Pilots of model helicopters need a servo that moves the tail-rotor pitch as fast as the gyro asks. A slow or loose servo lets the tail swing. The product is a standard-size brushless high-voltage servo, built by a specialist maker and sold through dealers, about 5,000 a year. It must drop into existing frames and take existing horns. A dealer must be able to open it and change worn gears with hand tools.

It works outdoors, in splashes and constant vibration, with the rotor's wash over it in flight but still air on the bench. The gyro makes small, rapid corrections, so lasting torque, heat and free play matter as much as peak torque.

| Need | Target or limit |
|---|---|
| Stall torque at 8.4 V | 0.95 N m |
| Lasting torque, still air at 50 °C | 0.32 N m |
| 60° from rest at 8.4 V | 0.026 s (2,310°/s mean) |
| Commanded travel | ±50° |
| Pushrod load, 15 mm horn, 2 mm below the spline's tip | 63 N |
| Free play at the horn | 1° at most |
| Supply | 6 to 8.4 V, three-way plug at 2.54 mm pitch, rated 3 A |
| Mean draw in hard flying | 4 W |
| Command | 760 µs centre, 560 Hz |
| Frame | opening 41.5 x 20.5 mm in 2 mm plate; holes on 49 x 10 mm |
| Room from the frame's face | 30 mm below, 18 mm above |
| Horn fitting | 25-tooth spline, 5.9 mm across, M3 screw |
| Mass | 80 g at most |
| Surroundings | -10 to 50 °C, splashes, 0.04 g²/Hz |

**Design reasoning**

**What speed and torque ask of the ratio**

A motor that fits a 20 mm case is about 17 mm across. I take a bought one, 17 x 16.5 mm, with a free speed of 54,000 rpm at 8.4 V and 12 mN m at 8 A. The two main targets then bracket the gear ratio. Stall needs at least 0.95 / (0.012 x 0.78) = 101:1, with 78% assumed for the gears. Speed allows at most 54,000 / 385 = 140:1, and less in practice, because the rotor starts from rest.

I settle on 115.3:1. Stall becomes 0.012 x 115.3 x 0.78 = 1.08 N m. At free speed, 60° would take 120.7 rad / 5,655 rad/s = 0.021 s. Run-up brings my estimate to 0.025 s, before braking. That is why the rotor's magnet is only 5.5 mm across: its inertia grows with the fourth power of its diameter.

**Four stages folded onto two pins**

Three stages would have to average 4.87:1. With a 13-tooth last pinion of module 0.4, the output wheel would be 25 mm across, too wide for a 20 mm case. With 11 teeth of module 0.3 it shrinks to 16 mm, but each tooth root, for its size, then carries a quarter more than in the four-stage train below.

Four stages fit: 11:42 and 12:44 in module 0.3, then 11:31 and 13:38 in module 0.4. Strung out in a line, their centres alone take 7.95 + 8.4 + 8.4 + 10.2 = 35 mm, and with the end gears' radii about 45 mm. So the train folds back. The first and top gears turn freely on one pin in the middle, and the second gear on a pin at the motor end. From end pin to output is then 18.6 mm.

The fold puts the end pin only 0.45 mm from the motor's axis. A hood therefore covers the motor pinion and carries the pin, and the second gear is shaped like a hat that turns over the hood.

**Teeth meant to survive stall**

At stall the output teeth carry 0.95 / 0.0076 = 125 N, so the output gear is 3.8 mm wide and hardened. The three gear pinions are case-hardened 16MnCr5, as is the hat's brim. The first wheel and motor pinion are tough 42CrMo4.

Each gear pinion's teeth run on through its wheel and serve as a spline, gripped 0.02 mm tight. The top wheel needs hard flanks as well as a hole that yields to the press. It is hardened through to 40 HRC and grips only the turned tips of the teeth. It has the least to spare: I estimate 1,285 MPa on its flanks at 0.95 N m, against about 1,430 MPa allowed. At the full 1.08 N m it is 1,285 x √(1.08 / 0.95) = 1,370 MPa. That is too close for an estimate, so the flanks need a full calculation, or the 8 A limit must come down.

**Holding the output still**

The horn's load overhangs the upper bearing, and the gear pushes near the lower one. With 8 mm between bearing centres, the upper one carries at worst 63 x 13.15 / 8 + 133 x 2.05 / 8 = 138 N, and the lower about the same. Plain bushes would bear that, but constant reversals would wear them into free play. Two MR106 ball bearings, rated 218 N static, take it. The lower one sits inside the gear's hub on a hollow post, which saves height and leaves the middle free for the position sensor's shaft.

The motor's Hall sensors could count turns but would not know the horn's angle at switch-on. A potentiometer under the deck reads it directly, through an acetal insert that is tight on its flats.

A lug on the output meets struts in the top cover at ±90°. At stall the contact sees 0.95 / 0.0057 = 167 N on 1.6 x 2.0 mm, about 52 MPa.

**Getting heat out of a 20 mm case**

I estimate that the lasting torque leaves 2.5 W in the case and brings it to 79 °C in still air of 50 °C. The drive is to cut back at 85 °C, once its firmware is written. A plastic wall 1.2 mm thick round the motor would add 2.5 x 0.0012 / (0.3 x 0.00088) = 11 K and use up that margin.

So the middle case is aluminium 6061-T6, with the motor in a 17.04 mm bore and heat-conducting paste in the gap. Seven grooves, 0.8 mm wide, add surface. They are 0.4 mm deep along the sides, where 1.08 mm of wall remains outside the motor, and deeper round the ends.

The gear deck is part of this piece. A separate plate would add a joint to the heat path and another to seal. I mill the case from bar in two set-ups. Die casting would need side slides for the grooves and taper in the motor's bore.

**Covers, output and small parts at 5,000 a year**

Both covers are injection moulded in PA6-GF30. The top cover carries the mounting tabs. Its bearing seat, bush seats and shaft gland are bored in one set-up after moulding, because the seats set the gear centres.

The output gear is metal injection moulded in stainless 420, which forms the spline, lug and keyway. It is then tapped, hobbed, hardened and ground on its bearing seats. Wheels and pinions are turned and hobbed, with the wheels' holes broached.

Bearings, motor, potentiometer, dowel pins, shims, screws and O-rings are bought.

**Keeping water out**

There are thirteen nitrile O-rings: one under each of ten case screws, one in each case joint and one on the shaft. The squeeze runs from 18% on the shaft to 26% in the joints. The joint rings pass inside the screws. A rubber strain relief, squeezed in its notch, closes round the wires.

**Wires and current**

Three 22 AWG wires run from the board to the plug. At stall the bridges pulse about a third of the time, so 8 A in the winding is 2.7 A in the plug. A comparator stops the bridges at 3 A. The potentiometer's three wires have a loop, so they can be plugged in while motor and board are still outside. Compound holds the lead's joints, and a foam pad presses the board's free end onto two rests against vibration.

**Assembly and a dealer's repair**

Gear pins and potentiometer go into the case first. The motor, already soldered to its board, follows from below and is screwed from above the deck. The bottom cover closes. Then the gears are stacked from above, and the top cover goes on with six screws.

A dealer who takes out those six screws can lift the gears off. The motor's screws lie under the gears, so a motor change means opening both ends.

**Check against the brief**

- Stall torque: met by calculation, 1.08 N m.
- Lasting torque: to be tested; 79 °C estimated.
- Speed: to be tested; 0.025 s estimated, with only 1 ms to spare.
- Travel: met, ±90° between stops.
- Pushrod load: met at the bearings, 138 to 140 N against 218 N; the plastic seat round the upper one is to be tested.
- Free play: to be tested; about 0.6° estimated.
- Supply: met by calculation at 8.4 V, 2.7 A. At 6 V the same stall would draw 2.7 x 8.4 / 6 = 3.8 A, so the comparator cuts in and the torque drops to about 1.08 x √(3 / 3.8) = 0.96 N m. Lower voltages are to be tested.
- Mean draw of 4 W: to be tested. In still air it would heat the case to about 96 °C, so hard flying relies on the rotor's wash.
- Command: to be tested; the firmware is still to be written.
- Frame: met. The case is 40 x 20 mm and the holes lie on 49 x 10 mm. The strain relief stands out 2 mm, so the servo goes in tilted, lead first, for which it needs the 41.5 mm opening.
- Room: met, 27.2 mm below and 15.9 mm above.
- Horn fitting: met, 25 teeth, 5.9 mm across, with an M3 thread.
- Mass: met by estimate. I aim at 66 g; adding up the pieces gives about 72 g.
- Temperature, splashes and vibration: to be tested.
- Gear change with hand tools: met for the four gears above the deck. The motor pinion is pressed on, so it is changed together with the motor and board.
- Volume of 5,000: the processes suit it; not costed.

Some weak spots stay open. There is no clutch, so only the controller keeps the output from hitting its stops at full speed; the blow on struts and teeth has to be calculated before release. Without supply the output is free; the brief asks for no brake. The gear pinions' bores are lapped by hand and the wheels' run-out is not held, so each train is turned by hand and tight or rough gears are sorted out. Spare gears meet untried partners, so the wheels need a run-out limit. Where grooves pass the M2 threads, only 0.35 to 0.4 mm of aluminium remains outside them; its strength under the screws' pull is still to be checked by a sum.

design.py (build123d, millimetres) builds the pieces and their assembly, and ends with product, the parts list, where each made piece names the folder of its shop programs. Its other words: bodies: what moves as one, the first standing still; joins: how the copies of a body hold; joints: a tree, each at 0 in the pose drawn; stops: copies that meet at the end of a range; couples: gears, screws, belts and cables; cables: drawn only; order: each copy with the way it comes from, and how far; show: about six seconds of the product at work; stands: false if it is held, hung or bolted down; mounted: what a wall, door or bench holds; in_place: wound, tied or threaded where it sits; yearly: how many are made in a year; spec: the ratings, loads, sizes and flows of such a product; drives: what moves each axis; tolerances: datums, sizes and fits that matter, by piece. Part 1 of 2:

FILE: design.py
"""Standard-size brushless high-voltage tail-rotor servo: four spur stages, two ball bearings, thirteen O-rings."""
import math

from build123d import *


# Case. Heights are measured from the underside; the output lies toward +x.
LENGTH, WIDTH, CORNER_R = 40, 20, 1.7
LOWER_SEAM, UPPER_SEAM, TOP = 3, 25, 38.4
DRAFT = 0.5
OUTPUT_X = 10.4

# Case screws, ISO 4762 M2, each over an O-ring
SCREW_X, SCREW_Y = 17.3, 7.75
SIDE_SCREW_X, SIDE_SCREW_Y = 3.5, 8.2
SCREW_D, SCREW_PITCH, SCREW_CLEAR = 2, 0.4, 2.25
HEAD_D, HEAD_H, HEAD_KEY = 3.8, 2, 1.5
RECESS_R = 2.05
TOP_SCREW_L, BOTTOM_SCREW_L = 16, 5
THREAD_SPARE = 0.7  # thread beyond a screw's tip
SCREW_RING_CORD, SCREW_RING_SEAT_D, SCREW_RING_SEAT_H = 0.4, 2.95, 0.31
CORNER_SCREWS = [(sx * SCREW_X, sy * SCREW_Y) for sx in (-1, 1) for sy in (-1, 1)]
SIDE_SCREWS = [(SIDE_SCREW_X, sy * SIDE_SCREW_Y) for sy in (-1, 1)]
TOP_SCREWS = CORNER_SCREWS + SIDE_SCREWS

# Seal line: the path of the case O-rings, which pass inside the screws
SEAL_X, SEAL_Y, SEAL_TO_SCREW, SEAL_R = 19.1, 9.1, 1.8, 3.7
CASE_RING_CORD, GLAND_W, GLAND_H = 0.7, 0.9, 0.52
COVER_PLAY, LIP_PLAY = 0.04, 0.15  # a side: the top cover is a light push on its register, the bottom cover's lip goes in freely
REGISTER_RELIEF = 0.25  # the register centres the cover round the output; at the motor end it stands back, and only its sides touch

# Top cover
TOP_CHAMFER, BLEND_R, EDGE_R, NOSE_L, NOSE_ANGLE, NOSE_R = 0.7, 0.6, 0.25, 4.8, 19, 6
BOSS_D, BOSS_H, BOSS_R, SHAFT_HOLE_D = 13.2, 0.6, 0.45, 6.4
TAB_SPAN, TAB_W, TAB_Z, TAB_T, TAB_R = 53.2, 18.2, 27.2, 2.2, 1.5
MOUNT_X, MOUNT_Y, MOUNT_D, MOUNT_SLOT = 49, 10, 4.4, 2.5  # standard servo pattern, 49 x 10; base first and lead first, the case needs an opening of 41.5 x 20.5
LABEL_X, LABEL_L, LABEL_W, LABEL_R, LABEL_T, LABEL_GAP = -7.8, 11, 16, 0.8, 0.15, 0.1
CEILING, LEDGE, RECESS_WALL, WHEEL_PLAY = 37.1, 35.2, 1.05, 0.35
SEAT_BOSS_Z, BEARING_BOSS_D, BUSH_BOSS_D, RIB_W = 34.8, 12.4, 5.8, 1
STOP_Z, STOP_R, STOP_W, INSIDE_R = 32.3, 6.2, 2.6, 0.4  # the upper bearing goes in between the stops
COVER_GRIP, PIN_ROOM_D, PIN_ROOM_H = 0.03, 2.4, 0.3  # press on the upper bearing, and room over the middle pin's end
SHAFT_RING_CORD, SHAFT_GLAND_D, SHAFT_GLAND_TOP = 0.8, 7.3, 38.2  # the O-ring lies between the cover's lip and the upper bearing
LEAD_IN = 0.3

# Middle case
GROOVES, GROOVE_W, GROOVE_PITCH = 7, 0.8, 2.15
GROOVE_SIDE_DEPTH, GROOVE_CORNER_DEPTH, GROOVE_END_DEPTH, GROOVE_SIDE_L, GROOVE_R = 0.4, 1.05, 0.9, 23, 1.5
GROOVE_Z = [(LOWER_SEAM + UPPER_SEAM) / 2 + (k - (GROOVES - 1) / 2) * GROOVE_PITCH for k in range(GROOVES)]
DECK_UNDER, REGISTER_TOP, HOOD_TOP, HOOD_D = 21.5, 26, 30.5, 7.2
WHEEL_ROOM_D, GAP_FROM, GAP_TO = 13.4, -4, 5.4  # the register is open round the first wheel
MOUTH_TOP, CHANNEL_W, SENSOR_ROOM_D, MOTOR_BORE = 6.7, 12, 16.2, 17.04
NOSE_HOLE_D, PINION_ROOM_TOP, SENSOR_PILOT_H = 5, 27, 1.7
POST_D, POST_BORE, POST_PLAY, NOTCH_W = 6.9, 3.3, 0.01, 6

# Bottom cover
BOTTOM_CHAMFER = 0.6
FLOOR_T, LIP_W, LIP_H = 1.4, 0.8, 0.85
REST_L = 4  # the lip rises to the board on both sides of the foam pad

# Gear train: module, pinion teeth, wheel teeth, the pinion's profile shift, backlash of each gear
STAGE_1 = (0.3, 11, 42, 0.35, 0.02)
STAGE_2 = (0.3, 12, 44, 0.3, 0.015)
STAGE_3 = (0.4, 11, 31, 0.35, 0.01)
STAGE_4 = (0.4, 13, 38, 0.3, 0.01)
PRESSURE_ANGLE = 20
PIN_D, PRESS_BORE = 2, 1.984  # dowels are pressed into holes sized by a 5/64 inch cutter, down to a vented floor
GEAR_BORE = 2.02  # 0.012 to 0.028 of play on the m6 pins; reamed, and lapped at the bench instead of honed
MIDDLE_PIN_L, END_PIN_L, MIDDLE_PIN_Z, END_PIN_Z, VENT_D = 14, 8, 22.8, 28.4, 1.25
SHIM_BORE, SHIM_D, SHIM_T = 2.1, 4, 0.1  # a hard shim lies under each of the three gears
MOTOR_PINION_Z, MOTOR_PINION_L = 24.1, 2.5
FIRST_PINION_L, FIRST_WHEEL_Z, FIRST_WHEEL_T, FIRST_STUB_D = 3.05, 25.25, 1, 3.8
HAT_PINION_L, HAT_Z, HAT_H, HAT_STUB_D = 3.85, 26.6, 5.35, 4.8
HAT_BRIM_T, HAT_CROWN_T, HAT_D, HAT_BORE = 1.3, 1.2, 9.6, 8
TOP_PINION_L, TOP_WHEEL_Z, TOP_WHEEL_T, TOP_STUB_D = 6.2, 32.3, 2, 5.5
GRIP, SEAT_GRIP, BREAK = 0.03, 0.008, 0.15  # press on a diameter (twice that in plastic), and on the lower bearing's turning ring (N7); edge break
STUB_GRIP = 0.02  # a wheel's press on its pinion's teeth, which carry the torque
BUSH_D, BUSH_L = 3.5, 2.5

# Output gear shaft, with the standard 25-tooth servo spline (a 90 degree serration) and M3 horn screw
SPLINE_D, SPLINE_TEETH, SPLINE_TOP, SPLINE_L, SPLINE_CHAMFER = 5.9, 25, 43.1, 4.5, 0.35
SPLINE_ROOT_D, SPLINE_TIP_W, SPLINE_ROOT_W = 5.4, 0.15, 0.08
HORN_SCREW_D, HORN_SCREW_PITCH, HORN_SINK_D = 3, 0.5, 3.5
HORN_THREAD_L = 5.5
OUTPUT_Z, HUB_D, HUB_L, OUTPUT_T, COLLAR_D = 26.7, 12, 1.4, 3.8, 6.8
JOURNAL_PLAY = 0.008  # the journal (g5) slides into the upper bearing, and its O-ring passes the spline unstretched
LUG_R, LUG_W, LUG_H, LUG_ROOT_R, TRAVEL = 6.7, 3, 2.4, 1, 90  # the stop lug's flat sides meet the cover's struts
INSERT_D, INSERT_L, INSERT_FLOOR, GATE_ROOM_D = 5, 3, 0.8, 2.5
KEY_W, KEY_R, SLOT_GRIP = 1.5, 3, 0.08  # the insert is keyed to the gear and tight on the potentiometer's flats

# Two open ball bearings, MR106
BEARING_BORE, BEARING_D, BEARING_W, BEARING_SHOULDER = 6, 10, 2.5, 7
UPPER_BEARING_Z, END_PLAY, RING_RELIEF, RING_LAND = 34.7, 0.2, 0.2, 0.5

# Motor and potentiometer, each held by two ISO 7045 M1.6 screws
MOTOR_D, MOTOR_L, MOTOR_NOSE_D, MOTOR_NOSE_H, MOTOR_END_T = 17, 16.5, 4.8, 1, 2.8
MAGNET_D, AIR_GAP, MOTOR_SCREW_Y = 5.5, 0.25, 5.5  # a slim rotor, for its low inertia
MOTOR_SHAFT_D, KNURL_D = 2.5, 2.03  # the pinion is pressed down to the shaft's shoulder
PHASE_PIN_D, PHASE_PIN_X, PHASE_PITCH = 0.8, -5.5, 4.8
HALL_PIN_D, HALL_PIN_X, HALL_PITCH, MOTOR_PIN_L = 0.45, 6.5, 1.27, 1.8
SMALL_SCREW_D, SMALL_SCREW_PITCH, SMALL_SCREW_L, SMALL_HEAD_D, SMALL_HEAD_H = 1.6, 0.35, 4, 3.2, 1.3
SMALL_CLEAR, SMALL_SINK_D, MOTOR_SCREW_Z = 1.8, 3.5, 23.5
POT_L, POT_W, POT_H, POT_EAR_Y, POT_EAR_T, POT_NOSE_D, POT_NOSE_H = 11, 9, 6.5, 6.25, 1.2, 4.95, 1.5
POT_SHAFT_D, POT_FLATS, POT_FLAT_L, POT_SHAFT_TOP = 3, 1.8, 2.3, 31.3
POT_LUG_L, POT_LUG_W, POT_LUG_T, POT_PITCH = 2.2, 1.2, 0.3, 2

# The potentiometer's socket and plug, JST SH with three ways
SOCKET_X, SOCKET_L, SOCKET_W, SOCKET_H, SOCKET_DEPTH, SOCKET_PITCH = 3.3, 2.9, 5, 4.25, 3.2, 1
TONGUE_L, TONGUE_W, TONGUE_KEY, MATED_H = 1.8, 4, 0.4, 6.3

# Board, insulator, foam and lead
BOARD_Z, BOARD_T, BOARD_INSET, BOARD_END = 4, 0.8, 0.65, 16.8
LEAD_PAD_X, LEAD_PAD_PITCH, LEAD_HOLE, PHASE_HOLE, HALL_HOLE = 14.6, 2, 1, 1, 0.65
FILM_T, FILM_END = 0.2, 1.2
FOAM_X, FOAM_T, FOAM_W, FOAM_H = 9.4, 6, 6, 11.3  # squeezed by a tenth, it holds the board on the bottom cover's rests
DAB_L, DAB_W, DAB_H = 4.2, 7.4, 2.2  # compound over the lead's joints
LEAD_D, LEAD_Z, POT_WIRE_D = 1.3, 5.25, 0.6
RELIEF_FLANGE_W, RELIEF_FLANGE_T, RELIEF_FLANGE_H, RELIEF_TAIL_L, RELIEF_SQUEEZE, RELIEF_FLARE = 9, 1, 5, 1, 0.15, 0.8
PLUG_L, PLUG_W, PLUG_T, PLUG_PITCH, PLUG_HOLE = 14, 7.9, 2.7, 2.54, 0.8  # JR servo plug


def pinion_of(stage):
    module, teeth, _, shift, backlash = stage
    return module, teeth, shift, backlash


def wheel_of(stage):
    module, _, teeth, shift, backlash = stage
    return module, teeth, -shift, backlash


def centres(stage):
    return stage[0] * (stage[1] + stage[2]) / 2


def ratio(stage):
    return stage[2] / stage[1]


def tip_radius(gear):
    module, teeth, shift, _ = gear
    return module * (teeth / 2 + 1 + shift)


def root_radius(gear):
    return tip_radius(gear) - 2.25 * gear[0]


def meshing_turn(stage, wheel_turn, toward):
    """How far a pinion is turned to mesh with its wheel, which sees it in the direction toward."""
    _, pinion, wheel, _, _ = stage
    return (toward + 180 + ((toward - wheel_turn) * wheel - 180) / pinion) % (360 / pinion)


MIDDLE_X = OUTPUT_X - centres(STAGE_4)
END_X = MIDDLE_X - centres(STAGE_3)
MOTOR_X = MIDDLE_X - centres(STAGE_1)
TOP_TURN = meshing_turn(STAGE_4, 0, 180)
HAT_TURN = meshing_turn(STAGE_3, TOP_TURN, 180)
FIRST_TURN = meshing_turn(STAGE_2, HAT_TURN, 0)
MOTOR_TURN = meshing_turn(STAGE_1, FIRST_TURN, 180)
SEAT_Z = TOP - HEAD_H
MOTOR_SCREWS = [(MOTOR_X, sy * MOTOR_SCREW_Y) for sy in (-1, 1)]
POT_SCREWS = [(OUTPUT_X, sy * POT_EAR_Y) for sy in (-1, 1)]
TOP_THREAD_L = TOP_SCREW_L - (SEAT_Z - UPPER_SEAM) + THREAD_SPARE
BOTTOM_THREAD_L = BOTTOM_SCREW_L - (LOWER_SEAM - HEAD_H) + THREAD_SPARE
MOUTH_INSET = GLAND_W / 2
OUTPUT_L = SPLINE_TOP - OUTPUT_Z
GEAR_TOP = HUB_L + OUTPUT_T
POST_TOP = OUTPUT_Z + BEARING_W
JOURNAL_D, SEAT_D, COVER_SEAT_D = BEARING_BORE - JOURNAL_PLAY, BEARING_D - SEAT_GRIP, BEARING_D - COVER_GRIP
COLLAR_TOP, COVER_SEAT_TOP = UPPER_BEARING_Z - END_PLAY, UPPER_BEARING_Z + BEARING_W
INSERT_Z = BEARING_W + RING_RELIEF
FIRST_PINION_Z, HAT_PINION_Z = UPPER_SEAM + SHIM_T, HOOD_TOP + SHIM_T
TOP_PINION_Z = FIRST_PINION_Z + FIRST_PINION_L + SHIM_T
SHIMS = [(MIDDLE_X, 0, UPPER_SEAM), (END_X, 0, HOOD_TOP), (MIDDLE_X, 0, TOP_PINION_Z - SHIM_T)]
LIP_INSET = MOUTH_INSET + LIP_PLAY
BOARD_BACK = BOARD_Z + BOARD_T
PHASE_PADS = [(MOTOR_X + PHASE_PIN_X, k * PHASE_PITCH) for k in (-1, 0, 1)]
HALL_PADS = [(MOTOR_X + HALL_PIN_X, k * HALL_PITCH) for k in range(-2, 3)]
LEAD_PADS = [(LEAD_PAD_X, k * LEAD_PAD_PITCH) for k in (-1, 0, 1)]
UP = (Align.CENTER, Align.CENTER, Align.MIN)
DOWN = (Align.CENTER, Align.CENTER, Align.MAX)


def level(z):
    return Plane.XY.offset(z)


def polar(radius, angle):
    return radius * math.cos(angle), radius * math.sin(angle)


def edges_at(part, z):
    return part.edges().filter_by(lambda e: abs(e.bounding_box().min.Z - z) < 1e-4 and abs(e.bounding_box().max.Z - z) < 1e-4)


def rounded_polygon(corners):
    """A polygon from (x, y, radius) corners."""
    with BuildSketch(mode=Mode.PRIVATE) as shape:
        Polygon(*[(x, y) for x, y, _ in corners], align=None)
        for x, y, radius in corners:
            if radius:
                fillet(shape.vertices().sort_by_distance((x, y, 0))[0], radius)
    return shape.sketch


def seal_outline(inset=0.0, side_screws=False, short=0.0):
    """The seal line, moved inward by inset, and by short more at the motor end: an octagon that dips round the side screws in the upper joint."""
    x, y, keep, radius = SEAL_X - inset, SEAL_Y - inset, SEAL_TO_SCREW + inset, SEAL_R - inset
    slant = SCREW_X + SCREW_Y - keep * math.sqrt(2)
    dip = SIDE_SCREW_Y - keep * math.sqrt(2)
    notch = [(SIDE_SCREW_X + y - dip, y, radius), (SIDE_SCREW_X, dip, keep), (SIDE_SCREW_X - y + dip, y, radius)] if side_screws else []
    half = [(x, slant - x, radius), (slant - y, y, radius), *notch, (y - slant + short, y, radius), (short - x, slant - x, radius)]
    return rounded_polygon(half + [(u, -v, r) for u, v, r in reversed(half)])


def groove_floor():
    """The floor of the cooling grooves: shallow along the sides, deeper round the ends."""
    x = LENGTH / 2 - GROOVE_END_DEPTH
    corner, side = WIDTH / 2 - GROOVE_CORNER_DEPTH, WIDTH / 2 - GROOVE_SIDE_DEPTH
    half = [(x, corner, GROOVE_R), (GROOVE_SIDE_L / 2, side, 0), (-GROOVE_SIDE_L / 2, side, 0), (-x, corner, GROOVE_R)]
    return rounded_polygon(half + [(u, -v, r) for u, v, r in reversed(half)])


def screw_recesses(radius, side_screws=False):
    """Open pockets round the screw heads."""
    reach = 4 * radius
    with BuildSketch(mode=Mode.PRIVATE) as pockets:
        with Locations(*[(x + math.copysign(reach / 2 - radius, x), y + math.copysign(reach / 2 - radius, y)) for x, y in CORNER_SCREWS]):
            RectangleRounded(reach, reach, radius)
        if side_screws:
            with Locations(*[(x, y + math.copysign(reach / 2 - radius, y)) for x, y in SIDE_SCREWS]):
                SlotOverall(reach, 2 * radius, rotation=90)
    return pockets.sketch


def half_tooth(gear, radius):
    """Half the angle that an involute tooth spans at a radius."""
    module, teeth, shift, backlash = gear
    pressure, pitch_r = math.radians(PRESSURE_ANGLE), module * teeth / 2
    rolled = math.acos(min(1, pitch_r * math.cos(pressure) / radius))
    thickness = module * (math.pi / 2 + 2 * shift * math.tan(pressure)) - backlash
    return thickness / (2 * pitch_r) + math.tan(pressure) - pressure - math.tan(rolled) + rolled


def gear_outline(gear):
    """Involute teeth with rounded roots, the first on +x."""
    module, teeth, _, _ = gear
    tip, root = tip_radius(gear), root_radius(gear)
    foot = max(root + 0.4 * module, module * teeth / 2 * math.cos(math.radians(PRESSURE_ANGLE)))
    step, wide, narrow = 2 * math.pi / teeth, half_tooth(gear, foot), half_tooth(gear, tip)
    with BuildLine(mode=Mode.PRIVATE) as tooth:
        for side in (-1, 1):
            ThreePointArc(*[polar(r, side * half_tooth(gear, r)) for r in (foot, 0.6 * foot + 0.4 * tip, tip)])
        ThreePointArc(polar(tip, -narrow), (tip, 0), polar(tip, narrow))
        ThreePointArc(polar(foot, wide), polar(root, step / 2), polar(foot, step - wide))
    with BuildSketch(mode=Mode.PRIVATE) as outline:
        make_face([edge.rotate(Axis.Z, 360 * k / teeth) for k in range(teeth) for edge in tooth.edges()])
    return outline.sketch


def spline_hole(gear, stub_d):
    """The broached hole that grips a pinion's stub teeth."""
    with BuildSketch(mode=Mode.PRIVATE) as hole:
        add(gear_outline(gear))
        Circle(stub_d / 2, mode=Mode.INTERSECT)
        offset(amount=-STUB_GRIP / 2, kind=Kind.INTERSECTION)
    return hole.sketch


def top_wheel_hole():
    """Tempered tough, the top wheel grips only the turned tips of its pinion's stub teeth; flanks and roots are size on size."""
    with BuildSketch(mode=Mode.PRIVATE) as hole:
        add(gear_outline(pinion_of(STAGE_4)))
        Circle((TOP_STUB_D - STUB_GRIP) / 2, mode=Mode.INTERSECT)
    return hole.sketch


def nose(top):
    """All that lies over the slope at the motor end, which blends into the height top."""
    start, drop = NOSE_L - LENGTH / 2, 2 * NOSE_L * math.tan(math.radians(NOSE_ANGLE))
    with BuildPart(mode=Mode.PRIVATE) as wedge:
        with BuildSketch(Plane.XZ):
            add(rounded_polygon([(start - 2 * NOSE_L, top - drop, 0), (start, top, NOSE_R), (0, top, 0), (0, top + drop, 0), (start - 2 * NOSE_L, top + drop, 0)]))
        extrude(amount=WIDTH, both=True)
    return wedge.part


def top_cover_skin():
    """The top cover's outside."""
    with BuildPart(mode=Mode.PRIVATE) as tabs:
        with BuildSketch(level(TAB_Z)):
            RectangleRounded(TAB_SPAN, TAB_W, TAB_R)
            with GridLocations(MOUNT_X, MOUNT_Y, 2, 2):
                Circle(MOUNT_D / 2, mode=Mode.SUBTRACT)
            with GridLocations(MOUNT_X + MOUNT_D, MOUNT_Y, 2, 2):
                Rectangle(MOUNT_D, MOUNT_SLOT, mode=Mode.SUBTRACT)
        extrude(amount=TAB_T)
        fillet(edges_at(tabs.part, TAB_Z + TAB_T), EDGE_R / 2)
        # blends into the end walls
        toe = LENGTH / 2 - (TAB_T + 2 * EDGE_R) * math.tan(math.radians(DRAFT)) + EDGE_R
        with BuildSketch(Plane.XZ):
            with Locations((0, TAB_Z + TAB_T)):
                Rectangle(2 * toe, EDGE_R, align=(Align.CENTER, Align.MIN))
            with Locations(*[(side * toe, TAB_Z + TAB_T + EDGE_R) for side in (-1, 1)]):
                Circle(EDGE_R, mode=Mode.SUBTRACT)
        extrude(amount=WIDTH / 2 - CORNER_R, both=True)
    with BuildPart(mode=Mode.PRIVATE) as skin:
        with BuildSketch(level(TAB_Z)) as plan:
            RectangleRounded(LENGTH, WIDTH, CORNER_R)
        extrude(amount=TOP - TAB_Z, taper=DRAFT)
        chamfer(edges_at(skin.part, TOP), TOP_CHAMFER)
        fillet(skin.edges().filter_by(lambda e: e.bounding_box().size.Z < 1e-3 and e.center().Z > SEAT_Z), BLEND_R)
        add(nose(TOP), mode=Mode.SUBTRACT)
        extrude(plan.sketch, amount=UPPER_SEAM - TAB_Z)
        add(tabs.part)
        with Locations((OUTPUT_X, 0, TOP)):
            Cylinder(BOSS_D / 2, BOSS_H, align=UP)
        fillet(edges_at(skin.part, TOP + BOSS_H), BOSS_R)
        with BuildSketch(level(SEAT_Z)):
            add(screw_recesses(RECESS_R, True))
        extrude(amount=HEAD_H, mode=Mode.SUBTRACT)
        fillet(skin.edges().filter_by(Axis.Y).filter_by(lambda e: e.center().Z > SEAT_Z + EDGE_R).sort_by(Axis.X)[0], EDGE_R)
        # the ledges under the screw heads have rounded rims
        fillet(edges_at(skin.part, SEAT_Z).filter_by(lambda e: abs(e.center().X) > LENGTH / 2 - TOP_CHAMFER or abs(e.center().Y) > WIDTH / 2 - TOP_CHAMFER), EDGE_R / 2)
        with Locations(*[(x, y, SEAT_Z) for x, y in TOP_SCREWS]):
            Cylinder(SCREW_RING_SEAT_D / 2, SCREW_RING_SEAT_H, align=DOWN, mode=Mode.SUBTRACT)
        with BuildSketch(level(TOP)):
            with Locations((LABEL_X, 0)):
                RectangleRounded(LABEL_L + 2 * LABEL_GAP, LABEL_W + 2 * LABEL_GAP, LABEL_R + LABEL_GAP)
        extrude(amount=-LABEL_T, mode=Mode.SUBTRACT)
    return skin.part


def gear_room():
    """The top cover's hollow, with the bosses, rib and stops that hang into it."""
    face_x, lean = OUTPUT_X - LUG_W / 2, (CEILING - UPPER_SEAM) * math.tan(math.radians(DRAFT))
    wheel_r = tip_radius(wheel_of(STAGE_3)) + WHEEL_PLAY
    with BuildPart(mode=Mode.PRIVATE) as room:
        with BuildSketch(level(UPPER_SEAM)):
            add(seal_outline(MOUTH_INSET - COVER_PLAY, True))
        extrude(amount=CEILING - UPPER_SEAM)
        draft(room.faces().filter_by(Axis.Z, reverse=True), level(UPPER_SEAM), DRAFT)
        fillet(edges_at(room.part, CEILING), INSIDE_R)
        with Locations((MIDDLE_X, 0, UPPER_SEAM)):
            Cone(wheel_r, wheel_r - lean, CEILING - UPPER_SEAM, align=UP)
        add(nose(CEILING), mode=Mode.SUBTRACT)
        # walls behind the screw recesses
        with BuildSketch(level(LEDGE)):
            add(screw_recesses(RECESS_R + RECESS_WALL, True))
        extrude(amount=CEILING - LEDGE, mode=Mode.SUBTRACT)
        # bosses for the bearing and the bushes, tied by a rib
        with BuildSketch(level(SEAT_BOSS_Z)):
            with Locations((OUTPUT_X, 0)):
                Circle(BEARING_BOSS_D / 2)
            with Locations((MIDDLE_X, 0), (END_X, 0)):
                Circle(BUSH_BOSS_D / 2)
            Rectangle(LENGTH, RIB_W)
        extrude(amount=CEILING - SEAT_BOSS_Z, mode=Mode.SUBTRACT)
        # struts from the side screws, whose ends the stop lug meets
        with BuildSketch(level(STOP_Z)):
            Polygon((face_x, STOP_R - STOP_W / 2), (face_x, STOP_R + STOP_W / 2), (SIDE_SCREW_X, SIDE_SCREW_Y + STOP_W / 2), (SIDE_SCREW_X, SIDE_SCREW_Y - STOP_W / 2), align=None)
            mirror(about=Plane.XZ)
        extrude(amount=CEILING - STOP_Z, taper=-DRAFT, mode=Mode.SUBTRACT)
    return room.part


def make_top_cover(stock=0.0):
    """stock: what the mould leaves in the three seats and the O-ring's gland, which are bored in one set-up."""
    seat, gland, land, bush = COVER_SEAT_D / 2, SHAFT_GLAND_D / 2, BEARING_D / 2 - RING_LAND, BUSH_D / 2
    relief, hole_l = COVER_SEAT_TOP + RING_RELIEF, SEAT_Z - UPPER_SEAM
    with BuildPart() as cover:
        add(top_cover_skin())
        add(gear_room(), mode=Mode.SUBTRACT)
        # bearing seat, relief over the inner ring, and the gland of the shaft's O-ring
        with BuildSketch(Plane.XZ):
            with Locations((OUTPUT_X, 0)):
                Polygon((0, SEAT_BOSS_Z), (seat + LEAD_IN, SEAT_BOSS_Z), (seat - stock, SEAT_BOSS_Z + LEAD_IN + stock), (seat - stock, COVER_SEAT_TOP - stock),
                        (land, COVER_SEAT_TOP - stock), (land, relief), (gland + BREAK, relief), (gland - stock, relief + BREAK + stock), (gland - stock, SHAFT_GLAND_TOP),
                        (SHAFT_HOLE_D / 2, SHAFT_GLAND_TOP), (SHAFT_HOLE_D / 2, TOP + BOSS_H), (0, TOP + BOSS_H), align=None)
        revolve(axis=Axis((OUTPUT_X, 0, 0), (0, 0, 1)), mode=Mode.SUBTRACT)
        with Locations((MIDDLE_X, 0, SEAT_BOSS_Z), (END_X, 0, SEAT_BOSS_Z)):
            Cylinder(bush - stock, CEILING - SEAT_BOSS_Z - stock, align=UP, mode=Mode.SUBTRACT)
            Cone(bush + LEAD_IN, bush - stock, LEAD_IN + stock, align=UP, mode=Mode.SUBTRACT)
        with Locations((MIDDLE_X, 0, SEAT_BOSS_Z)):
            Cylinder(PIN_ROOM_D / 2, CEILING - SEAT_BOSS_Z + PIN_ROOM_H, align=UP, mode=Mode.SUBTRACT)
        with Locations(*[(x, y, SEAT_Z) for x, y in TOP_SCREWS]):
            Cone(SCREW_CLEAR / 2 + hole_l * math.tan(math.radians(DRAFT)), SCREW_CLEAR / 2, hole_l, align=DOWN, mode=Mode.SUBTRACT)
    return cover.part


def register_gap():
    """What is cut from the register and the hood to let the first wheel down."""
    with BuildSketch(mode=Mode.PRIVATE) as gap:
        with Locations(((GAP_FROM + GAP_TO) / 2, 0)):
            Rectangle(GAP_TO - GAP_FROM, WIDTH)
        with Locations((MIDDLE_X, 0)):
            Circle(WHEEL_ROOM_D / 2)
    return gap.sketch


def case_cavity():
    """The motor's bore and the sensor's room, with a channel between them."""
    with BuildSketch(mode=Mode.PRIVATE) as cavity:
        with Locations((MOTOR_X, 0)):
            Circle(MOTOR_BORE / 2)
        with Locations((OUTPUT_X, 0)):
            Circle(SENSOR_ROOM_D / 2)
        with Locations(((MOTOR_X + OUTPUT_X) / 2, 0)):
            Rectangle(OUTPUT_X - MOTOR_X, CHANNEL_W)
    return cavity.sketch


def make_middle_case():
    with BuildPart(mode=Mode.PRIVATE) as deck:
        with BuildSketch(level(UPPER_SEAM)):
            add(seal_outline(MOUTH_INSET, True, REGISTER_RELIEF))
        extrude(amount=REGISTER_TOP - UPPER_SEAM)
        chamfer(edges_at(deck.part, REGISTER_TOP), LEAD_IN)
        with Locations((END_X, 0, REGISTER_TOP)):
            Cylinder(HOOD_D / 2, HOOD_TOP - REGISTER_TOP, align=UP)
        with BuildSketch(level(UPPER_SEAM)):
            add(register_gap())
        extrude(amount=HOOD_TOP - UPPER_SEAM, mode=Mode.SUBTRACT)
    with BuildPart() as case:
        with BuildSketch(level(LOWER_SEAM)):
            RectangleRounded(LENGTH, WIDTH, CORNER_R)
        extrude(amount=UPPER_SEAM - LOWER_SEAM)
        with BuildSketch(*[level(z) for z in GROOVE_Z]):
            Rectangle(LENGTH, WIDTH)
            add(groove_floor(), mode=Mode.SUBTRACT)
        extrude(amount=GROOVE_W / 2, both=True, mode=Mode.SUBTRACT)
        # upper O-ring groove, register and hood
        with BuildSketch(level(UPPER_SEAM)):
            add(seal_outline(-MOUTH_INSET, True))
            add(seal_outline(MOUTH_INSET, True), mode=Mode.SUBTRACT)
        extrude(amount=-GLAND_H, mode=Mode.SUBTRACT)
        add(deck.part)
        # post for the lower bearing
        with Locations((OUTPUT_X, 0, REGISTER_TOP)):
            Cylinder(POST_D / 2, OUTPUT_Z - REGISTER_TOP, align=UP)
            Cylinder((BEARING_BORE - POST_PLAY) / 2, POST_TOP - REGISTER_TOP, align=UP)
        chamfer(edges_at(case.part, POST_TOP), LEAD_IN)
        # from below: O-ring rebate, board room, lead notch, motor and sensor
        with BuildSketch(level(LOWER_SEAM)):
            add(seal_outline(-MOUTH_INSET))
        extrude(amount=GLAND_H, mode=Mode.SUBTRACT)
        with BuildSketch(level(LOWER_SEAM)):
            add(seal_outline(MOUTH_INSET))
            Rectangle(LENGTH, NOTCH_W, align=(Align.MIN, Align.CENTER))
        extrude(amount=MOUTH_TOP - LOWER_SEAM, mode=Mode.SUBTRACT)
        with BuildSketch(level(LOWER_SEAM)):
            add(case_cavity())
        extrude(amount=DECK_UNDER - LOWER_SEAM, mode=Mode.SUBTRACT)
        with Locations((MOTOR_X, 0, DECK_UNDER)):
            Cylinder(NOSE_HOLE_D / 2, PINION_ROOM_TOP - DECK_UNDER, align=UP, mode=Mode.SUBTRACT)
        with Locations((OUTPUT_X, 0, DECK_UNDER)):
            Cylinder(NOSE_HOLE_D / 2, SENSOR_PILOT_H, align=UP, mode=Mode.SUBTRACT)
            Cylinder(POST_BORE / 2, POST_TOP - DECK_UNDER, align=UP, mode=Mode.SUBTRACT)
        # each gear pin stands on a vented floor
        for x, top, floor, under in ((MIDDLE_X, UPPER_SEAM, MIDDLE_PIN_Z, DECK_UNDER), (END_X, HOOD_TOP, END_PIN_Z, PINION_ROOM_TOP)):
            with Locations((x, 0, top)):
                CounterSinkHole(PRESS_BORE / 2, PRESS_BORE / 2 + BREAK, top - floor, 90)
                Hole(VENT_D / 2, top - under)
        # screws
        with Locations(*[(x, y, REGISTER_TOP) for x, y in MOTOR_SCREWS]):
            CounterBoreHole(SMALL_CLEAR / 2, SMALL_SINK_D / 2, REGISTER_TOP - MOTOR_SCREW_Z, REGISTER_TOP - DECK_UNDER)
        with Locations(*[(x, y, DECK_UNDER) for x, y in POT_SCREWS]):
            Cylinder(SMALL_SCREW_D / 2, REGISTER_TOP - DECK_UNDER, align=UP, mode=Mode.SUBTRACT)
        with Locations(*[(x, y, UPPER_SEAM) for x, y in TOP_SCREWS]):
            Cylinder(SCREW_D / 2, TOP_THREAD_L, align=DOWN, mode=Mode.SUBTRACT)
        with Locations(*[(x, y, LOWER_SEAM) for x, y in CORNER_SCREWS]):
            Cylinder(SCREW_D / 2, BOTTOM_THREAD_L, align=UP, mode=Mode.SUBTRACT)
    return case.part


def bottom_cover_skin():
    """The bottom cover's outside."""
    with BuildPart(mode=Mode.PRIVATE) as skin:
        with BuildSketch(level(LOWER_SEAM)):
            RectangleRounded(LENGTH, WIDTH, CORNER_R)
        extrude(amount=-LOWER_SEAM, taper=2 * DRAFT)
        chamfer(edges_at(skin.part, 0), BOTTOM_CHAMFER)
        with BuildSketch():
            add(screw_recesses(RECESS_R))
        extrude(amount=HEAD_H, mode=Mode.SUBTRACT)
        with Locations(*[(x, y, HEAD_H) for x, y in CORNER_SCREWS]):
            Cylinder(SCREW_RING_SEAT_D / 2, SCREW_RING_SEAT_H, align=UP, mode=Mode.SUBTRACT)
    return skin.part


def make_bottom_cover():
    with BuildPart() as cover:
        add(bottom_cover_skin())
        # the lip carries the stretched O-ring into the middle case's rebate
        with BuildSketch(level(LOWER_SEAM)):
            add(seal_outline(LIP_INSET))
        extrude(amount=LIP_H)
        chamfer(edges_at(cover.part, LOWER_SEAM + LIP_H), LEAD_IN)
        with BuildSketch(level(LOWER_SEAM + LIP_H)):
            add(seal_outline(LIP_INSET + LIP_W))
        extrude(amount=FLOOR_T - LOWER_SEAM - LIP_H, taper=2 * DRAFT, mode=Mode.SUBTRACT)
        fillet(edges_at(cover.part, FLOOR_T), INSIDE_R)
        # two rests for the board's free end
        with BuildSketch(level(FLOOR_T)):
            with Locations(*[(FOAM_X, side * (SEAL_Y - LIP_INSET - LEAD_IN - LIP_W / 2)) for side in (-1, 1)]):
                Rectangle(REST_L, LIP_W)
        extrude(amount=BOARD_Z - FLOOR_T)
        with Locations(*[(x, y, HEAD_H) for x, y in CORNER_SCREWS]):
            Cylinder(SCREW_CLEAR / 2, LOWER_SEAM - HEAD_H, align=UP, mode=Mode.SUBTRACT)
    return cover.part


def make_label():
    with BuildPart() as label:
        with BuildSketch():
            RectangleRounded(LABEL_L, LABEL_W, LABEL_R)
        extrude(amount=LABEL_T)
    return label.part


def spline_outline():
    """Straight-flanked teeth, the first on +x."""
    step, tip, root = 2 * math.pi / SPLINE_TEETH, SPLINE_TIP_W / SPLINE_D, SPLINE_ROOT_W / SPLINE_ROOT_D
    tooth = [(SPLINE_ROOT_D, root - step / 2), (SPLINE_D, -tip), (SPLINE_D, tip), (SPLINE_ROOT_D, step / 2 - root)]
    with BuildSketch(mode=Mode.PRIVATE) as outline:
        Polygon(*[polar(d / 2, k * step + angle) for k in range(SPLINE_TEETH) for d, angle in tooth], align=None)
    return outline.sketch


def lug_outline():
    """The collar, with the stop lug toward +x."""
    with BuildSketch(mode=Mode.PRIVATE) as outline:
        Rectangle(2 * LUG_R, LUG_W, align=(Align.MIN, Align.CENTER))
        Circle(LUG_R, mode=Mode.INTERSECT)
        Circle(COLLAR_D / 2)
        fillet(outline.vertices().filter_by_position(Axis.X, 0, COLLAR_D / 2, (False, False)), LUG_ROOT_R)
    return outline.sketch


def make_output_gear():
    journal, seat_d, seat_l = JOURNAL_D / 2, SEAT_D, BEARING_W
    collar, spline = COLLAR_TOP - OUTPUT_Z, OUTPUT_L - SPLINE_L
    with BuildPart(mode=Mode.PRIVATE) as serration:
        with BuildSketch(Plane.XZ):
            Polygon((0, spline), (SPLINE_D / 2 + SPLINE_CHAMFER, spline), (SPLINE_D / 2 + SPLINE_CHAMFER, OUTPUT_L - 2 * SPLINE_CHAMFER), (SPLINE_D / 2 - SPLINE_CHAMFER, OUTPUT_L), (0, OUTPUT_L), align=None)
        revolve(axis=Axis.Z)
        extrude(spline_outline(), OUTPUT_L, mode=Mode.INTERSECT)
    with BuildPart() as shaft:
        with BuildSketch(level(HUB_L)):
            add(gear_outline(wheel_of(STAGE_4)))
        extrude(amount=OUTPUT_T)
        Cylinder(HUB_D / 2, HUB_L, align=UP)
        with BuildSketch(level(GEAR_TOP)):
            add(lug_outline())
        extrude(amount=LUG_H)
        # collar and journal; the spline runs out in the lead-in for the bearing and the O-ring
        with BuildSketch(Plane.XZ):
            Polygon((0, GEAR_TOP), (COLLAR_D / 2, GEAR_TOP), (COLLAR_D / 2, collar), (journal, collar), (journal, spline),
                    (journal - SPLINE_CHAMFER, spline + SPLINE_CHAMFER), (0, spline + SPLINE_CHAMFER), align=None)
        revolve(axis=Axis.Z)
        add(serration.part)
        # bearing recess, relief over the inner ring, and the insert's pocket with room for its gate
        with BuildSketch(Plane.XZ):
            Polygon((0, 0), (seat_d / 2 + LEAD_IN, 0), (seat_d / 2, LEAD_IN), (seat_d / 2, seat_l), (seat_d / 2 - RING_LAND, seat_l), (seat_d / 2 - RING_LAND, INSERT_Z),
                    (INSERT_D / 2, INSERT_Z), (INSERT_D / 2, INSERT_Z + INSERT_L), (GATE_ROOM_D / 2, INSERT_Z + INSERT_L), (0, INSERT_Z + INSERT_L + 0.3 * GATE_ROOM_D), align=None)
        revolve(axis=Axis.Z, mode=Mode.SUBTRACT)
        with Locations((0, 0, INSERT_Z)):
            Box(KEY_R, KEY_W, INSERT_L, align=(Align.MIN, Align.CENTER, Align.MIN), mode=Mode.SUBTRACT)
        with Locations((0, 0, OUTPUT_L)):
            CounterSinkHole(HORN_SCREW_D / 2, HORN_SINK_D / 2, HORN_THREAD_L, 90)
    return shaft.part


def make_sensor_insert():
    with BuildPart() as insert:
        Cylinder(INSERT_D / 2 + GRIP, INSERT_L, align=UP)
        chamfer(edges_at(insert.part, INSERT_L), LEAD_IN)
        Box(KEY_R - BREAK / 2, KEY_W + SLOT_GRIP, INSERT_L - 2 * LEAD_IN, align=(Align.MIN, Align.CENTER, Align.MIN))
        with BuildSketch():
            Circle(POT_SHAFT_D / 2 + BREAK / 2)
            Rectangle(POT_FLATS - SLOT_GRIP, INSERT_D, mode=Mode.INTERSECT)
        extrude(amount=INSERT_L - INSERT_FLOOR, mode=Mode.SUBTRACT)
        chamfer(insert.faces().sort_by(Axis.Z)[0].inner_wires()[0].edges(), LEAD_IN)
    return insert.part


def pinion_profile(gear, length, stub_d=None, stub_from=None, stub_to=None):
    """The turned blank of a pinion as (radius, z), from below. The stub goes through the wheel; the teeth's ends are coned back to the root, so that only a plain ring bears."""
    tip, root = tip_radius(gear), root_radius(gear) - BREAK / 3
    lower, upper = (stub_d / 2 if stub_from == 0 else tip), (stub_d / 2 if stub_to == length else tip)
    shoulder = [(r, stub_to if stub_from == 0 else stub_from) for r in (lower, upper)] if stub_d else []
    return [(root, 0), (lower, BREAK), *shoulder, (upper, length - BREAK), (root, length)]


MOTOR_PINION = pinion_profile(pinion_of(STAGE_1), MOTOR_PINION_L)
FIRST_PINION = pinion_profile(pinion_of(STAGE_2), FIRST_PINION_L, FIRST_STUB_D, 0, FIRST_WHEEL_Z + FIRST_WHEEL_T - FIRST_PINION_Z)
HAT_PINION = pinion_profile(pinion_of(STAGE_3), HAT_PINION_L, HAT_STUB_D, 0, HAT_Z + HAT_H - HAT_PINION_Z)
TOP_PINION = pinion_profile(pinion_of(STAGE_4), TOP_PINION_L, TOP_STUB_D, TOP_WHEEL_Z - TOP_PINION_Z, TOP_PINION_L)


def pinion(gear, profile, bore):
    length = profile[-1][1]
    with BuildPart() as part:
        with BuildSketch(Plane.XZ):
            Polygon(*profile, (bore / 2 + BREAK, length), (bore / 2, length - BREAK), (bore / 2, BREAK), (bore / 2 + BREAK, 0), align=None)
        revolve(axis=Axis.Z)
        extrude(gear_outline(gear), length, mode=Mode.INTERSECT)
    return part.part


def make_motor_pinion():
    return pinion(pinion_of(STAGE_1), MOTOR_PINION, PIN_D)


def make_first_pinion():
    return pinion(pinion_of(STAGE_2), FIRST_PINION, GEAR_BORE)


def make_hat_pinion():
    return pinion(pinion_of(STAGE_3), HAT_PINION, GEAR_BORE)


def make_top_pinion():
    return pinion(pinion_of(STAGE_4), TOP_PINION, GEAR_BORE)


def flat_wheel(gear, thickness, hole):
    with BuildPart() as wheel:
        with BuildSketch():
            add(gear_outline(gear))
            add(hole, mode=Mode.SUBTRACT)
        extrude(amount=thickness)
    return wheel.part


def make_first_wheel():
    return flat_wheel(wheel_of(STAGE_1), FIRST_WHEEL_T, spline_hole(pinion_of(STAGE_2), FIRST_STUB_D))


def make_top_wheel():
    return flat_wheel(wheel_of(STAGE_3), TOP_WHEEL_T, top_wheel_hole())


def make_hat_wheel():
    with BuildPart() as hat:
        extrude(gear_outline(wheel_of(STAGE_2)), HAT_BRIM_T)
        Cylinder(HAT_D / 2, HAT_H, align=UP)
        chamfer(edges_at(hat.part, HAT_H), LEAD_IN)
        Cylinder(HAT_BORE / 2, HAT_H - HAT_CROWN_T, align=UP, mode=Mode.SUBTRACT)
        extrude(spline_hole(pinion_of(STAGE_3), HAT_STUB_D), HAT_H, mode=Mode.SUBTRACT)
    return hat.part


def make_pin_bush():
    with BuildPart() as bush:
        Cylinder(BUSH_D / 2 + GRIP, BUSH_L, align=UP)
        Cylinder(GEAR_BORE / 2, BUSH_L, align=UP, mode=Mode.SUBTRACT)
        chamfer(bush.edges().filter_by(GeomType.CIRCLE), BREAK)
    return bush.part


def make_shim():
    with BuildPart() as shim:
        Cylinder(SHIM_D / 2, SHIM_T, align=UP)
        Hole(SHIM_BORE / 2)
    return shim.part


def make_strain_relief():
    """About the lead's axis, with the case's end face at x = 0."""
    wall, neck_w = LENGTH / 2 - SEAL_X + MOUTH_INSET, NOTCH_W + 2 * RELIEF_SQUEEZE
    under, over = LOWER_SEAM - LEAD_Z, MOUTH_TOP - LEAD_Z + 2 * RELIEF_SQUEEZE
    with BuildPart() as relief:
        # inner flange, which lies against the case's wall over the bottom cover's lip
        with BuildSketch(level(under + LIP_H + BREAK)):
            with Locations((-LENGTH / 2, 0)):
                add(seal_outline(MOUTH_INSET))
            with Locations((-wall, 0)):
                Rectangle(3 * RELIEF_FLANGE_T, RELIEF_FLANGE_W - RELIEF_FLANGE_T, mode=Mode.INTERSECT)
            with Locations((-wall, 0)):
                Rectangle(2 * RELIEF_FLANGE_T, neck_w)
        extrude(amount=MOUTH_TOP - LOWER_SEAM - LIP_H - BREAK)
        # neck, stepped for the lower O-ring; the notch squeezes it onto the wires
        with BuildSketch(Plane.XZ):
            Polygon((0, under), (0, over), (-wall, over), (-wall, under + GLAND_H), (GLAND_W - wall, under + GLAND_H), (GLAND_W - wall, under), align=None)
        extrude(amount=neck_w / 2, both=True)
        with BuildSketch(Plane.YZ):
            RectangleRounded(RELIEF_FLANGE_W, RELIEF_FLANGE_H, RELIEF_FLANGE_T)
        extrude(amount=RELIEF_FLANGE_T)
        with BuildSketch(Plane.YZ.offset(RELIEF_FLANGE_T)):
            RectangleRounded(RELIEF_FLANGE_W - RELIEF_FLANGE_T, RELIEF_FLANGE_H - RELIEF_FLANGE_T, RELIEF_FLANGE_T)
        extrude(amount=RELIEF_TAIL_L, taper=10)
        add(lead_way(), mode=Mode.SUBTRACT)
    return relief.part


def lead_way():
    """The way through the strain relief: shaped to the three wires, then flared so that the lead can bend as it leaves."""
    with BuildPart(mode=Mode.PRIVATE) as way:
        with BuildSketch(Plane.YZ):
            SlotOverall(3 * LEAD_D, LEAD_D)
        with BuildSketch(Plane.YZ.offset(RELIEF_FLANGE_T + RELIEF_TAIL_L)):
            SlotOverall(3 * LEAD_D + 2 * RELIEF_FLARE, LEAD_D + RELIEF_FLARE / 2)
        loft(ruled=True)
        with BuildSketch(Plane.YZ):
            with GridLocations(LEAD_D, 0, 3, 1):
                Circle(LEAD_D / 2)
            Rectangle(2 * LEAD_D, LEAD_D / 3)
        extrude(amount=-NOTCH_W)
    return way.part


def board_outline():
    with BuildSketch(mode=Mode.PRIVATE) as outline:
        add(seal_outline(BOARD_INSET))
        with Locations((BOARD_END, 0)):
            Rectangle(LENGTH, WIDTH, align=(Align.MIN, Align.CENTER), mode=Mode.SUBTRACT)
    return outline.sketch


def make_board():
    with BuildPart() as board:
        with BuildSketch():
            add(board_outline())
            for pads, hole in ((PHASE_PADS, PHASE_HOLE), (HALL_PADS, HALL_HOLE), (LEAD_PADS, LEAD_HOLE)):
                with Locations(*pads):
                    Circle(hole / 2, mode=Mode.SUBTRACT)
        extrude(amount=BOARD_T)
    return board.part


def insulator_outline():
    """It covers the board under the whole of the motor's can, pads included, and has close holes for the pins."""
    with BuildSketch(mode=Mode.PRIVATE) as outline:
        add(board_outline())
        with Locations((FILM_END, 0)):
            Rectangle(LENGTH, WIDTH, align=(Align.MIN, Align.CENTER), mode=Mode.SUBTRACT)
        for pads, hole in ((PHASE_PADS, PHASE_HOLE), (HALL_PADS, HALL_HOLE)):
            with Locations(*pads):
                Circle(hole / 2, mode=Mode.SUBTRACT)
    return outline.sketch


def make_insulator():
    with BuildPart() as film:
        extrude(insulator_outline(), FILM_T)
    return film.part


def make_foam_pad():
    with BuildPart() as pad:
        with BuildSketch():
            RectangleRounded(FOAM_H, FOAM_W, LABEL_R)
        extrude(amount=FOAM_T)
    return pad.part


def make_potting_compound():
    with BuildPart() as dab:
        with BuildSketch():
            SlotOverall(DAB_W, DAB_L, rotation=90)
        extrude(amount=DAB_H)
        fillet(edges_at(dab.part, DAB_H), DAB_H / 2)
    return dab.part


def make_motor_stator():
    """Can, winding, front plate and the plastic end cap that carries the pins; the front face lies on z = 0."""
    with BuildPart() as stator:
        Cylinder(MOTOR_D / 2, MOTOR_L, align=DOWN)
        chamfer(stator.edges().filter_by(GeomType.CIRCLE), LEAD_IN)
        Cylinder(MOTOR_NOSE_D / 2, MOTOR_NOSE_H, align=UP)
        with Locations((0, 0, -MOTOR_L / 2)):
            Cylinder(MAGNET_D / 2 + AIR_GAP, MOTOR_L - 2 * MOTOR_END_T, mode=Mode.SUBTRACT)
        Cylinder((MOTOR_SHAFT_D + GRIP) / 2, 2 * MOTOR_L, mode=Mode.SUBTRACT)
        with GridLocations(0, 2 * MOTOR_SCREW_Y, 1, 2):
            Cylinder(SMALL_SCREW_D / 2, MOTOR_END_T, align=DOWN, mode=Mode.SUBTRACT)
        for pads, d in ((PHASE_PADS, PHASE_PIN_D), (HALL_PADS, HALL_PIN_D)):
            with Locations(*[(x - MOTOR_X, y, -MOTOR_L) for x, y in pads]):
                Cylinder(d / 2, MOTOR_PIN_L, align=DOWN)
    return stator.part


def make_motor_rotor():
    with BuildPart() as rotor:
        with Locations((0, 0, LEAD_IN - MOTOR_L)):
            Cylinder(MOTOR_SHAFT_D / 2, MOTOR_L - LEAD_IN + MOTOR_PINION_Z - DECK_UNDER, align=UP)
        with Locations((0, 0, MOTOR_PINION_Z - DECK_UNDER)):
            Cylinder(KNURL_D / 2, MOTOR_PINION_L, align=UP)
        chamfer(rotor.edges().sort_by(Axis.Z)[-1], BREAK)
        with Locations((0, 0, -MOTOR_L / 2)):
            Cylinder(MAGNET_D / 2, MOTOR_L - 2 * MOTOR_END_T - END_PLAY)
    return rotor.part


def make_potentiometer_body():
    """The mounting face lies on z = 0; three solder lugs point to -x."""
    with BuildPart() as body:
        with BuildSketch():
            RectangleRounded(POT_L, POT_W, 1)
        extrude(amount=-POT_H)
        with BuildSketch():
            SlotCenterToCenter(2 * POT_EAR_Y, SMALL_HEAD_D, rotation=90)
            with GridLocations(0, 2 * POT_EAR_Y, 1, 2):
                Circle(SMALL_CLEAR / 2, mode=Mode.SUBTRACT)
        extrude(amount=-POT_EAR_T)
        Cylinder(POT_NOSE_D / 2, POT_NOSE_H, align=UP)
        with Locations(*[(-(POT_L + POT_LUG_L) / 2, k * POT_PITCH, POT_LUG_W - POT_H) for k in (-1, 0, 1)]):
            Box(POT_LUG_L, POT_LUG_W, POT_LUG_T, align=UP)
        with Locations((0, 0, POT_EAR_T - POT_H)):
            Cylinder((POT_SHAFT_D + GRIP) / 2, 2 * POT_H, align=UP, mode=Mode.SUBTRACT)
    return body.part


def make_potentiometer_shaft():
    top = POT_SHAFT_TOP - DECK_UNDER
    with BuildPart() as shaft:
        with Locations((0, 0, top)):
            Cylinder(POT_SHAFT_D / 2, top + POT_H - POT_EAR_T, align=DOWN)
            with GridLocations(POT_FLATS + POT_SHAFT_D, 0, 2, 1):
                Box(POT_SHAFT_D, POT_SHAFT_D, POT_FLAT_L, align=DOWN, mode=Mode.SUBTRACT)
        chamfer(edges_at(shaft.part, top), LEAD_IN)
    return shaft.part


def tongue_outline(play=0.0):
    """The sensor plug's tongue, keyed by a rib on one side."""
    with BuildSketch(mode=Mode.PRIVATE) as outline:
        Rectangle(TONGUE_L + play, TONGUE_W + play)
        with Locations((TONGUE_L / 2, 0)):
            Rectangle(TONGUE_KEY + play, SOCKET_PITCH + play)
    return outline.sketch

def make_sensor_socket():
    with BuildPart() as socket:
        Box(SOCKET_L, SOCKET_W, SOCKET_H, align=UP)
        with BuildSketch(level(SOCKET_H)):
            add(tongue_outline(-GRIP))
        extrude(amount=-SOCKET_DEPTH, mode=Mode.SUBTRACT)
    return socket.part


def make_sensor_plug():
    """As it sits in the socket, whose foot is on z = 0."""
    with BuildPart() as plug:
        with BuildSketch(level(SOCKET_H)):
            add(tongue_outline())
        extrude(amount=-SOCKET_DEPTH)
        chamfer(edges_at(plug.part, SOCKET_H - SOCKET_DEPTH), BREAK)
        with Locations((0, 0, SOCKET_H)):
            Box(SOCKET_L, SOCKET_W, MATED_H - SOCKET_H, align=UP)
        with Locations(*[(0, k * SOCKET_PITCH, MATED_H) for k in (-1, 0, 1)]):
            Hole((POT_WIRE_D + BREAK) / 2, MATED_H - SOCKET_H)
    return plug.part


def make_inner_ring():
    with BuildPart() as ring:
        Cylinder(BEARING_SHOULDER / 2, BEARING_W, align=UP)
        Cylinder(BEARING_BORE / 2, BEARING_W, align=UP, mode=Mode.SUBTRACT)
        chamfer(ring.edges().filter_by(GeomType.CIRCLE).sort_by(SortBy.RADIUS)[:2], BREAK)
    return ring.part


def make_outer_ring():
    with BuildPart() as ring:
        Cylinder(BEARING_D / 2, BEARING_W, align=UP)
        chamfer(ring.edges().filter_by(GeomType.CIRCLE), BREAK)
        with Locations((0, 0, 0), (0, 0, BEARING_W)):
            Cylinder(BEARING_D / 2 - RING_LAND, RING_RELIEF, mode=Mode.SUBTRACT)
        Cylinder((BEARING_SHOULDER + GRIP) / 2, BEARING_W, align=UP, mode=Mode.SUBTRACT)
    return ring.part


def make_dowel(length):
    with BuildPart() as dowel:
        Cylinder(PIN_D / 2, length, align=UP)
        chamfer(dowel.edges().filter_by(GeomType.CIRCLE), RING_RELIEF)
    return dowel.part


def make_case_screw(length):
    with BuildPart() as screw:
        Cylinder(HEAD_D / 2, HEAD_H, align=UP)
        fillet(edges_at(screw.part, HEAD_H), EDGE_R)
        Cylinder(SCREW_D / 2, length, align=DOWN)
        chamfer(edges_at(screw.part, -length), EDGE_R)
        with BuildSketch(level(HEAD_H)):
            RegularPolygon(HEAD_KEY / 2, 6, major_radius=False)
        extrude(amount=-0.55 * HEAD_H, mode=Mode.SUBTRACT)
    return screw.part


def make_small_screw():
    with BuildPart() as screw:
        Cylinder(SMALL_HEAD_D / 2, SMALL_HEAD_H, align=UP)
        fillet(edges_at(screw.part, SMALL_HEAD_H), SMALL_HEAD_H / 2)
        Cylinder(SMALL_SCREW_D / 2, SMALL_SCREW_L, align=DOWN)
        chamfer(edges_at(screw.part, -SMALL_SCREW_L), RING_RELIEF)
        with BuildSketch(level(SMALL_HEAD_H)):
            Rectangle(SMALL_SCREW_D, SMALL_SCREW_D / 4)
            Rectangle(SMALL_SCREW_D / 4, SMALL_SCREW_D)
        extrude(amount=-0.6 * SMALL_HEAD_H, mode=Mode.SUBTRACT)
    return screw.part


def make_round_ring(bore, cord):
    with BuildPart() as ring:
        Torus((bore + cord) / 2, cord / 2)
    return ring.part


def make_case_ring(inset, side_screws):
    """An O-ring as it lies along the seal line."""
    path = seal_outline(inset, side_screws).wire()
    with BuildPart() as ring:
        with BuildSketch(Plane(path @ 0, z_dir=path % 0)):
            Circle(CASE_RING_CORD / 2)
        sweep(path=path)
    return ring.part


def make_plug():
    """The wires enter at x = 0; two bevelled edges key it."""
    with BuildPart() as plug:
        Box(PLUG_L, PLUG_W, PLUG_T, align=(Align.MIN, Align.CENTER, Align.MIN))
        chamfer(plug.edges().filter_by(Axis.X).group_by(Axis.Z)[-1], PLUG_T / 4)
        with BuildSketch(Plane.YZ):
            with Locations(*[(k * PLUG_PITCH, PLUG_T / 2) for k in (-1, 0, 1)]):
                Circle((LEAD_D + END_PLAY) / 2)
        extrude(amount=PLUG_L / 4, mode=Mode.SUBTRACT)
        with BuildSketch(Plane.YZ.offset(PLUG_L)):
            with Locations(*[(k * PLUG_PITCH, PLUG_T / 2) for k in (-1, 0, 1)]):
                Rectangle(PLUG_HOLE, PLUG_HOLE)
        extrude(amount=-PLUG_L / 2, mode=Mode.SUBTRACT)
    return plug.part


LOOP_ENDS, LOOP_Y, LOOP_PITCH, PLUG_X = (-8, 25, 2), 14, 11, 20
PLUG_AT = (PLUG_X, LOOP_Y + len(LOOP_ENDS) * LOOP_PITCH, 0)


def lead_wire(k):
    """The way of one wire, k = -1, 0 or 1, from its pad through the strain relief to the plug."""
    side, bend, low = k * LEAD_D, 3.2 * LEAD_D, LEAD_D / 2
    start = LENGTH / 2 - RELIEF_FLARE / 2
    way = [([LEAD_PAD_X, k * LEAD_PAD_PITCH, BOARD_BACK + low], [1, 0, 0]), ([BOARD_END + 1, side, LEAD_Z], [1, 0, 0]), ([start, side, LEAD_Z], [1, 0, 0]),
           ([start + bend, side + bend, LEAD_Z - side / 2], [0, 1, -k / 4]), ([start + bend, WIDTH / 2, LEAD_Z - bend / 4 - side], [0, 1, -0.25]), ([start - 2 * bend, LOOP_Y - side, low], [-1, 0, 0])]
    for n, end in enumerate(LOOP_ENDS):
        turn = 1 if n % 2 else -1
        y, radius = LOOP_Y + (n + 0.5) * LOOP_PITCH, LOOP_PITCH / 2 - turn * side
        way += [([end, y - radius, low], [turn, 0, 0]), ([end + turn * radius, y, low], [0, 1, 0]), ([end, y + radius, low], [-turn, 0, 0])]
    way += [([PLUG_X + 1, PLUG_AT[1] + k * PLUG_PITCH, PLUG_T / 2], [1, 0, 0])]
    return [["case", point, heading] for point, heading in way]


# The potentiometer's lead has a loop, so that it is plugged while motor and board are still outside the case
SLACK_Y, SLACK_Z, SLACK_PITCH = 5.6, 20.8, 0.7


def sensor_wire(k):
    """The way of one wire, k = -1, 0 or 1, from its lug over the loop to the sensor plug."""
    x, lug_z, plug_z = OUTPUT_X - (POT_L + POT_LUG_L) / 2 + k * SLACK_PITCH, DECK_UNDER - POT_H + POT_LUG_W + POT_LUG_T, BOARD_BACK + MATED_H
    side = -1 if k < 0 else 1
    y, radius = k * POT_PITCH, (SLACK_Y - abs(k) * POT_PITCH) / 2
    way = [([x, y, lug_z], [0, 0, 1]), ([x, y, SLACK_Z - radius], [0, 0, 1]), ([x, y + side * radius, SLACK_Z], [0, side, 0]), ([x, side * SLACK_Y, SLACK_Z - radius], [0, 0, -1]),
           ([x, side * SLACK_Y, lug_z - abs(k) * SLACK_PITCH], [0, 0, -1]),
           ([x, (side * SLACK_Y + k * SOCKET_PITCH) / 2, (lug_z + plug_z) / 2 - abs(k) * SLACK_PITCH], [0, -side, -0.1]), ([SOCKET_X, k * SOCKET_PITCH, plug_z - 0.5], [0, 0, -1])]
    return [["case", point, heading] for point, heading in way]


if __name__ == "__main__":
    top_screw, bottom_screw, small_screw = make_case_screw(TOP_SCREW_L), make_case_screw(BOTTOM_SCREW_L), make_small_screw()
    screw_ring, pin_bush, shim = make_round_ring(SCREW_D, SCREW_RING_CORD), make_pin_bush(), make_shim()
    inner_ring, outer_ring = make_inner_ring(), make_outer_ring()
    assembly = Compound(children=[
        Location() * make_middle_case(),  # Middle case-1
        Location() * make_top_cover(),  # Top cover-1
        Location() * make_bottom_cover(),  # Bottom cover-1
        Location((LABEL_X, 0, TOP - LABEL_T)) * make_label(),  # Label-1
        Location((OUTPUT_X, 0, OUTPUT_Z)) * make_output_gear(),  # Output gear-1
        Location((OUTPUT_X, 0, OUTPUT_Z + INSERT_Z)) * make_sensor_insert(),  # Sensor insert-1
        *[Location((OUTPUT_X, 0, z)) * inner_ring for z in (OUTPUT_Z, UPPER_BEARING_Z)],  # Bearing inner ring
        *[Location((OUTPUT_X, 0, z)) * outer_ring for z in (OUTPUT_Z, UPPER_BEARING_Z)],  # Bearing outer ring
        Location((MIDDLE_X, 0, TOP_WHEEL_Z), (0, 0, TOP_TURN)) * make_top_wheel(),  # Top wheel-1
        Location((MIDDLE_X, 0, TOP_PINION_Z), (0, 0, TOP_TURN)) * make_top_pinion(),  # Top pinion-1
        Location((END_X, 0, HAT_Z), (0, 0, HAT_TURN)) * make_hat_wheel(),  # Hat wheel-1
        Location((END_X, 0, HAT_PINION_Z), (0, 0, HAT_TURN)) * make_hat_pinion(),  # Hat pinion-1
        Location((MIDDLE_X, 0, FIRST_WHEEL_Z), (0, 0, FIRST_TURN)) * make_first_wheel(),  # First wheel-1
        Location((MIDDLE_X, 0, FIRST_PINION_Z), (0, 0, FIRST_TURN)) * make_first_pinion(),  # First pinion-1
        Location((MOTOR_X, 0, MOTOR_PINION_Z), (0, 0, MOTOR_TURN)) * make_motor_pinion(),  # Motor pinion-1
        Location((MIDDLE_X, 0, MIDDLE_PIN_Z)) * make_dowel(MIDDLE_PIN_L),  # Middle gear pin-1
        Location((END_X, 0, END_PIN_Z)) * make_dowel(END_PIN_L),  # End gear pin-1
        *[Location((x, 0, CEILING - BUSH_L)) * pin_bush for x in (MIDDLE_X, END_X)],  # Pin bush
        *[Location(place) * shim for place in SHIMS],  # Thrust shim
        Location((MOTOR_X, 0, DECK_UNDER)) * make_motor_stator(),  # Motor stator-1
        Location((MOTOR_X, 0, DECK_UNDER)) * make_motor_rotor(),  # Motor rotor-1
        *[Location((x, y, MOTOR_SCREW_Z)) * small_screw for x, y in MOTOR_SCREWS],  # Motor screw, thread lock
        Location((OUTPUT_X, 0, DECK_UNDER)) * make_potentiometer_body(),  # Potentiometer body-1
        Location((OUTPUT_X, 0, DECK_UNDER)) * make_potentiometer_shaft(),  # Potentiometer shaft-1
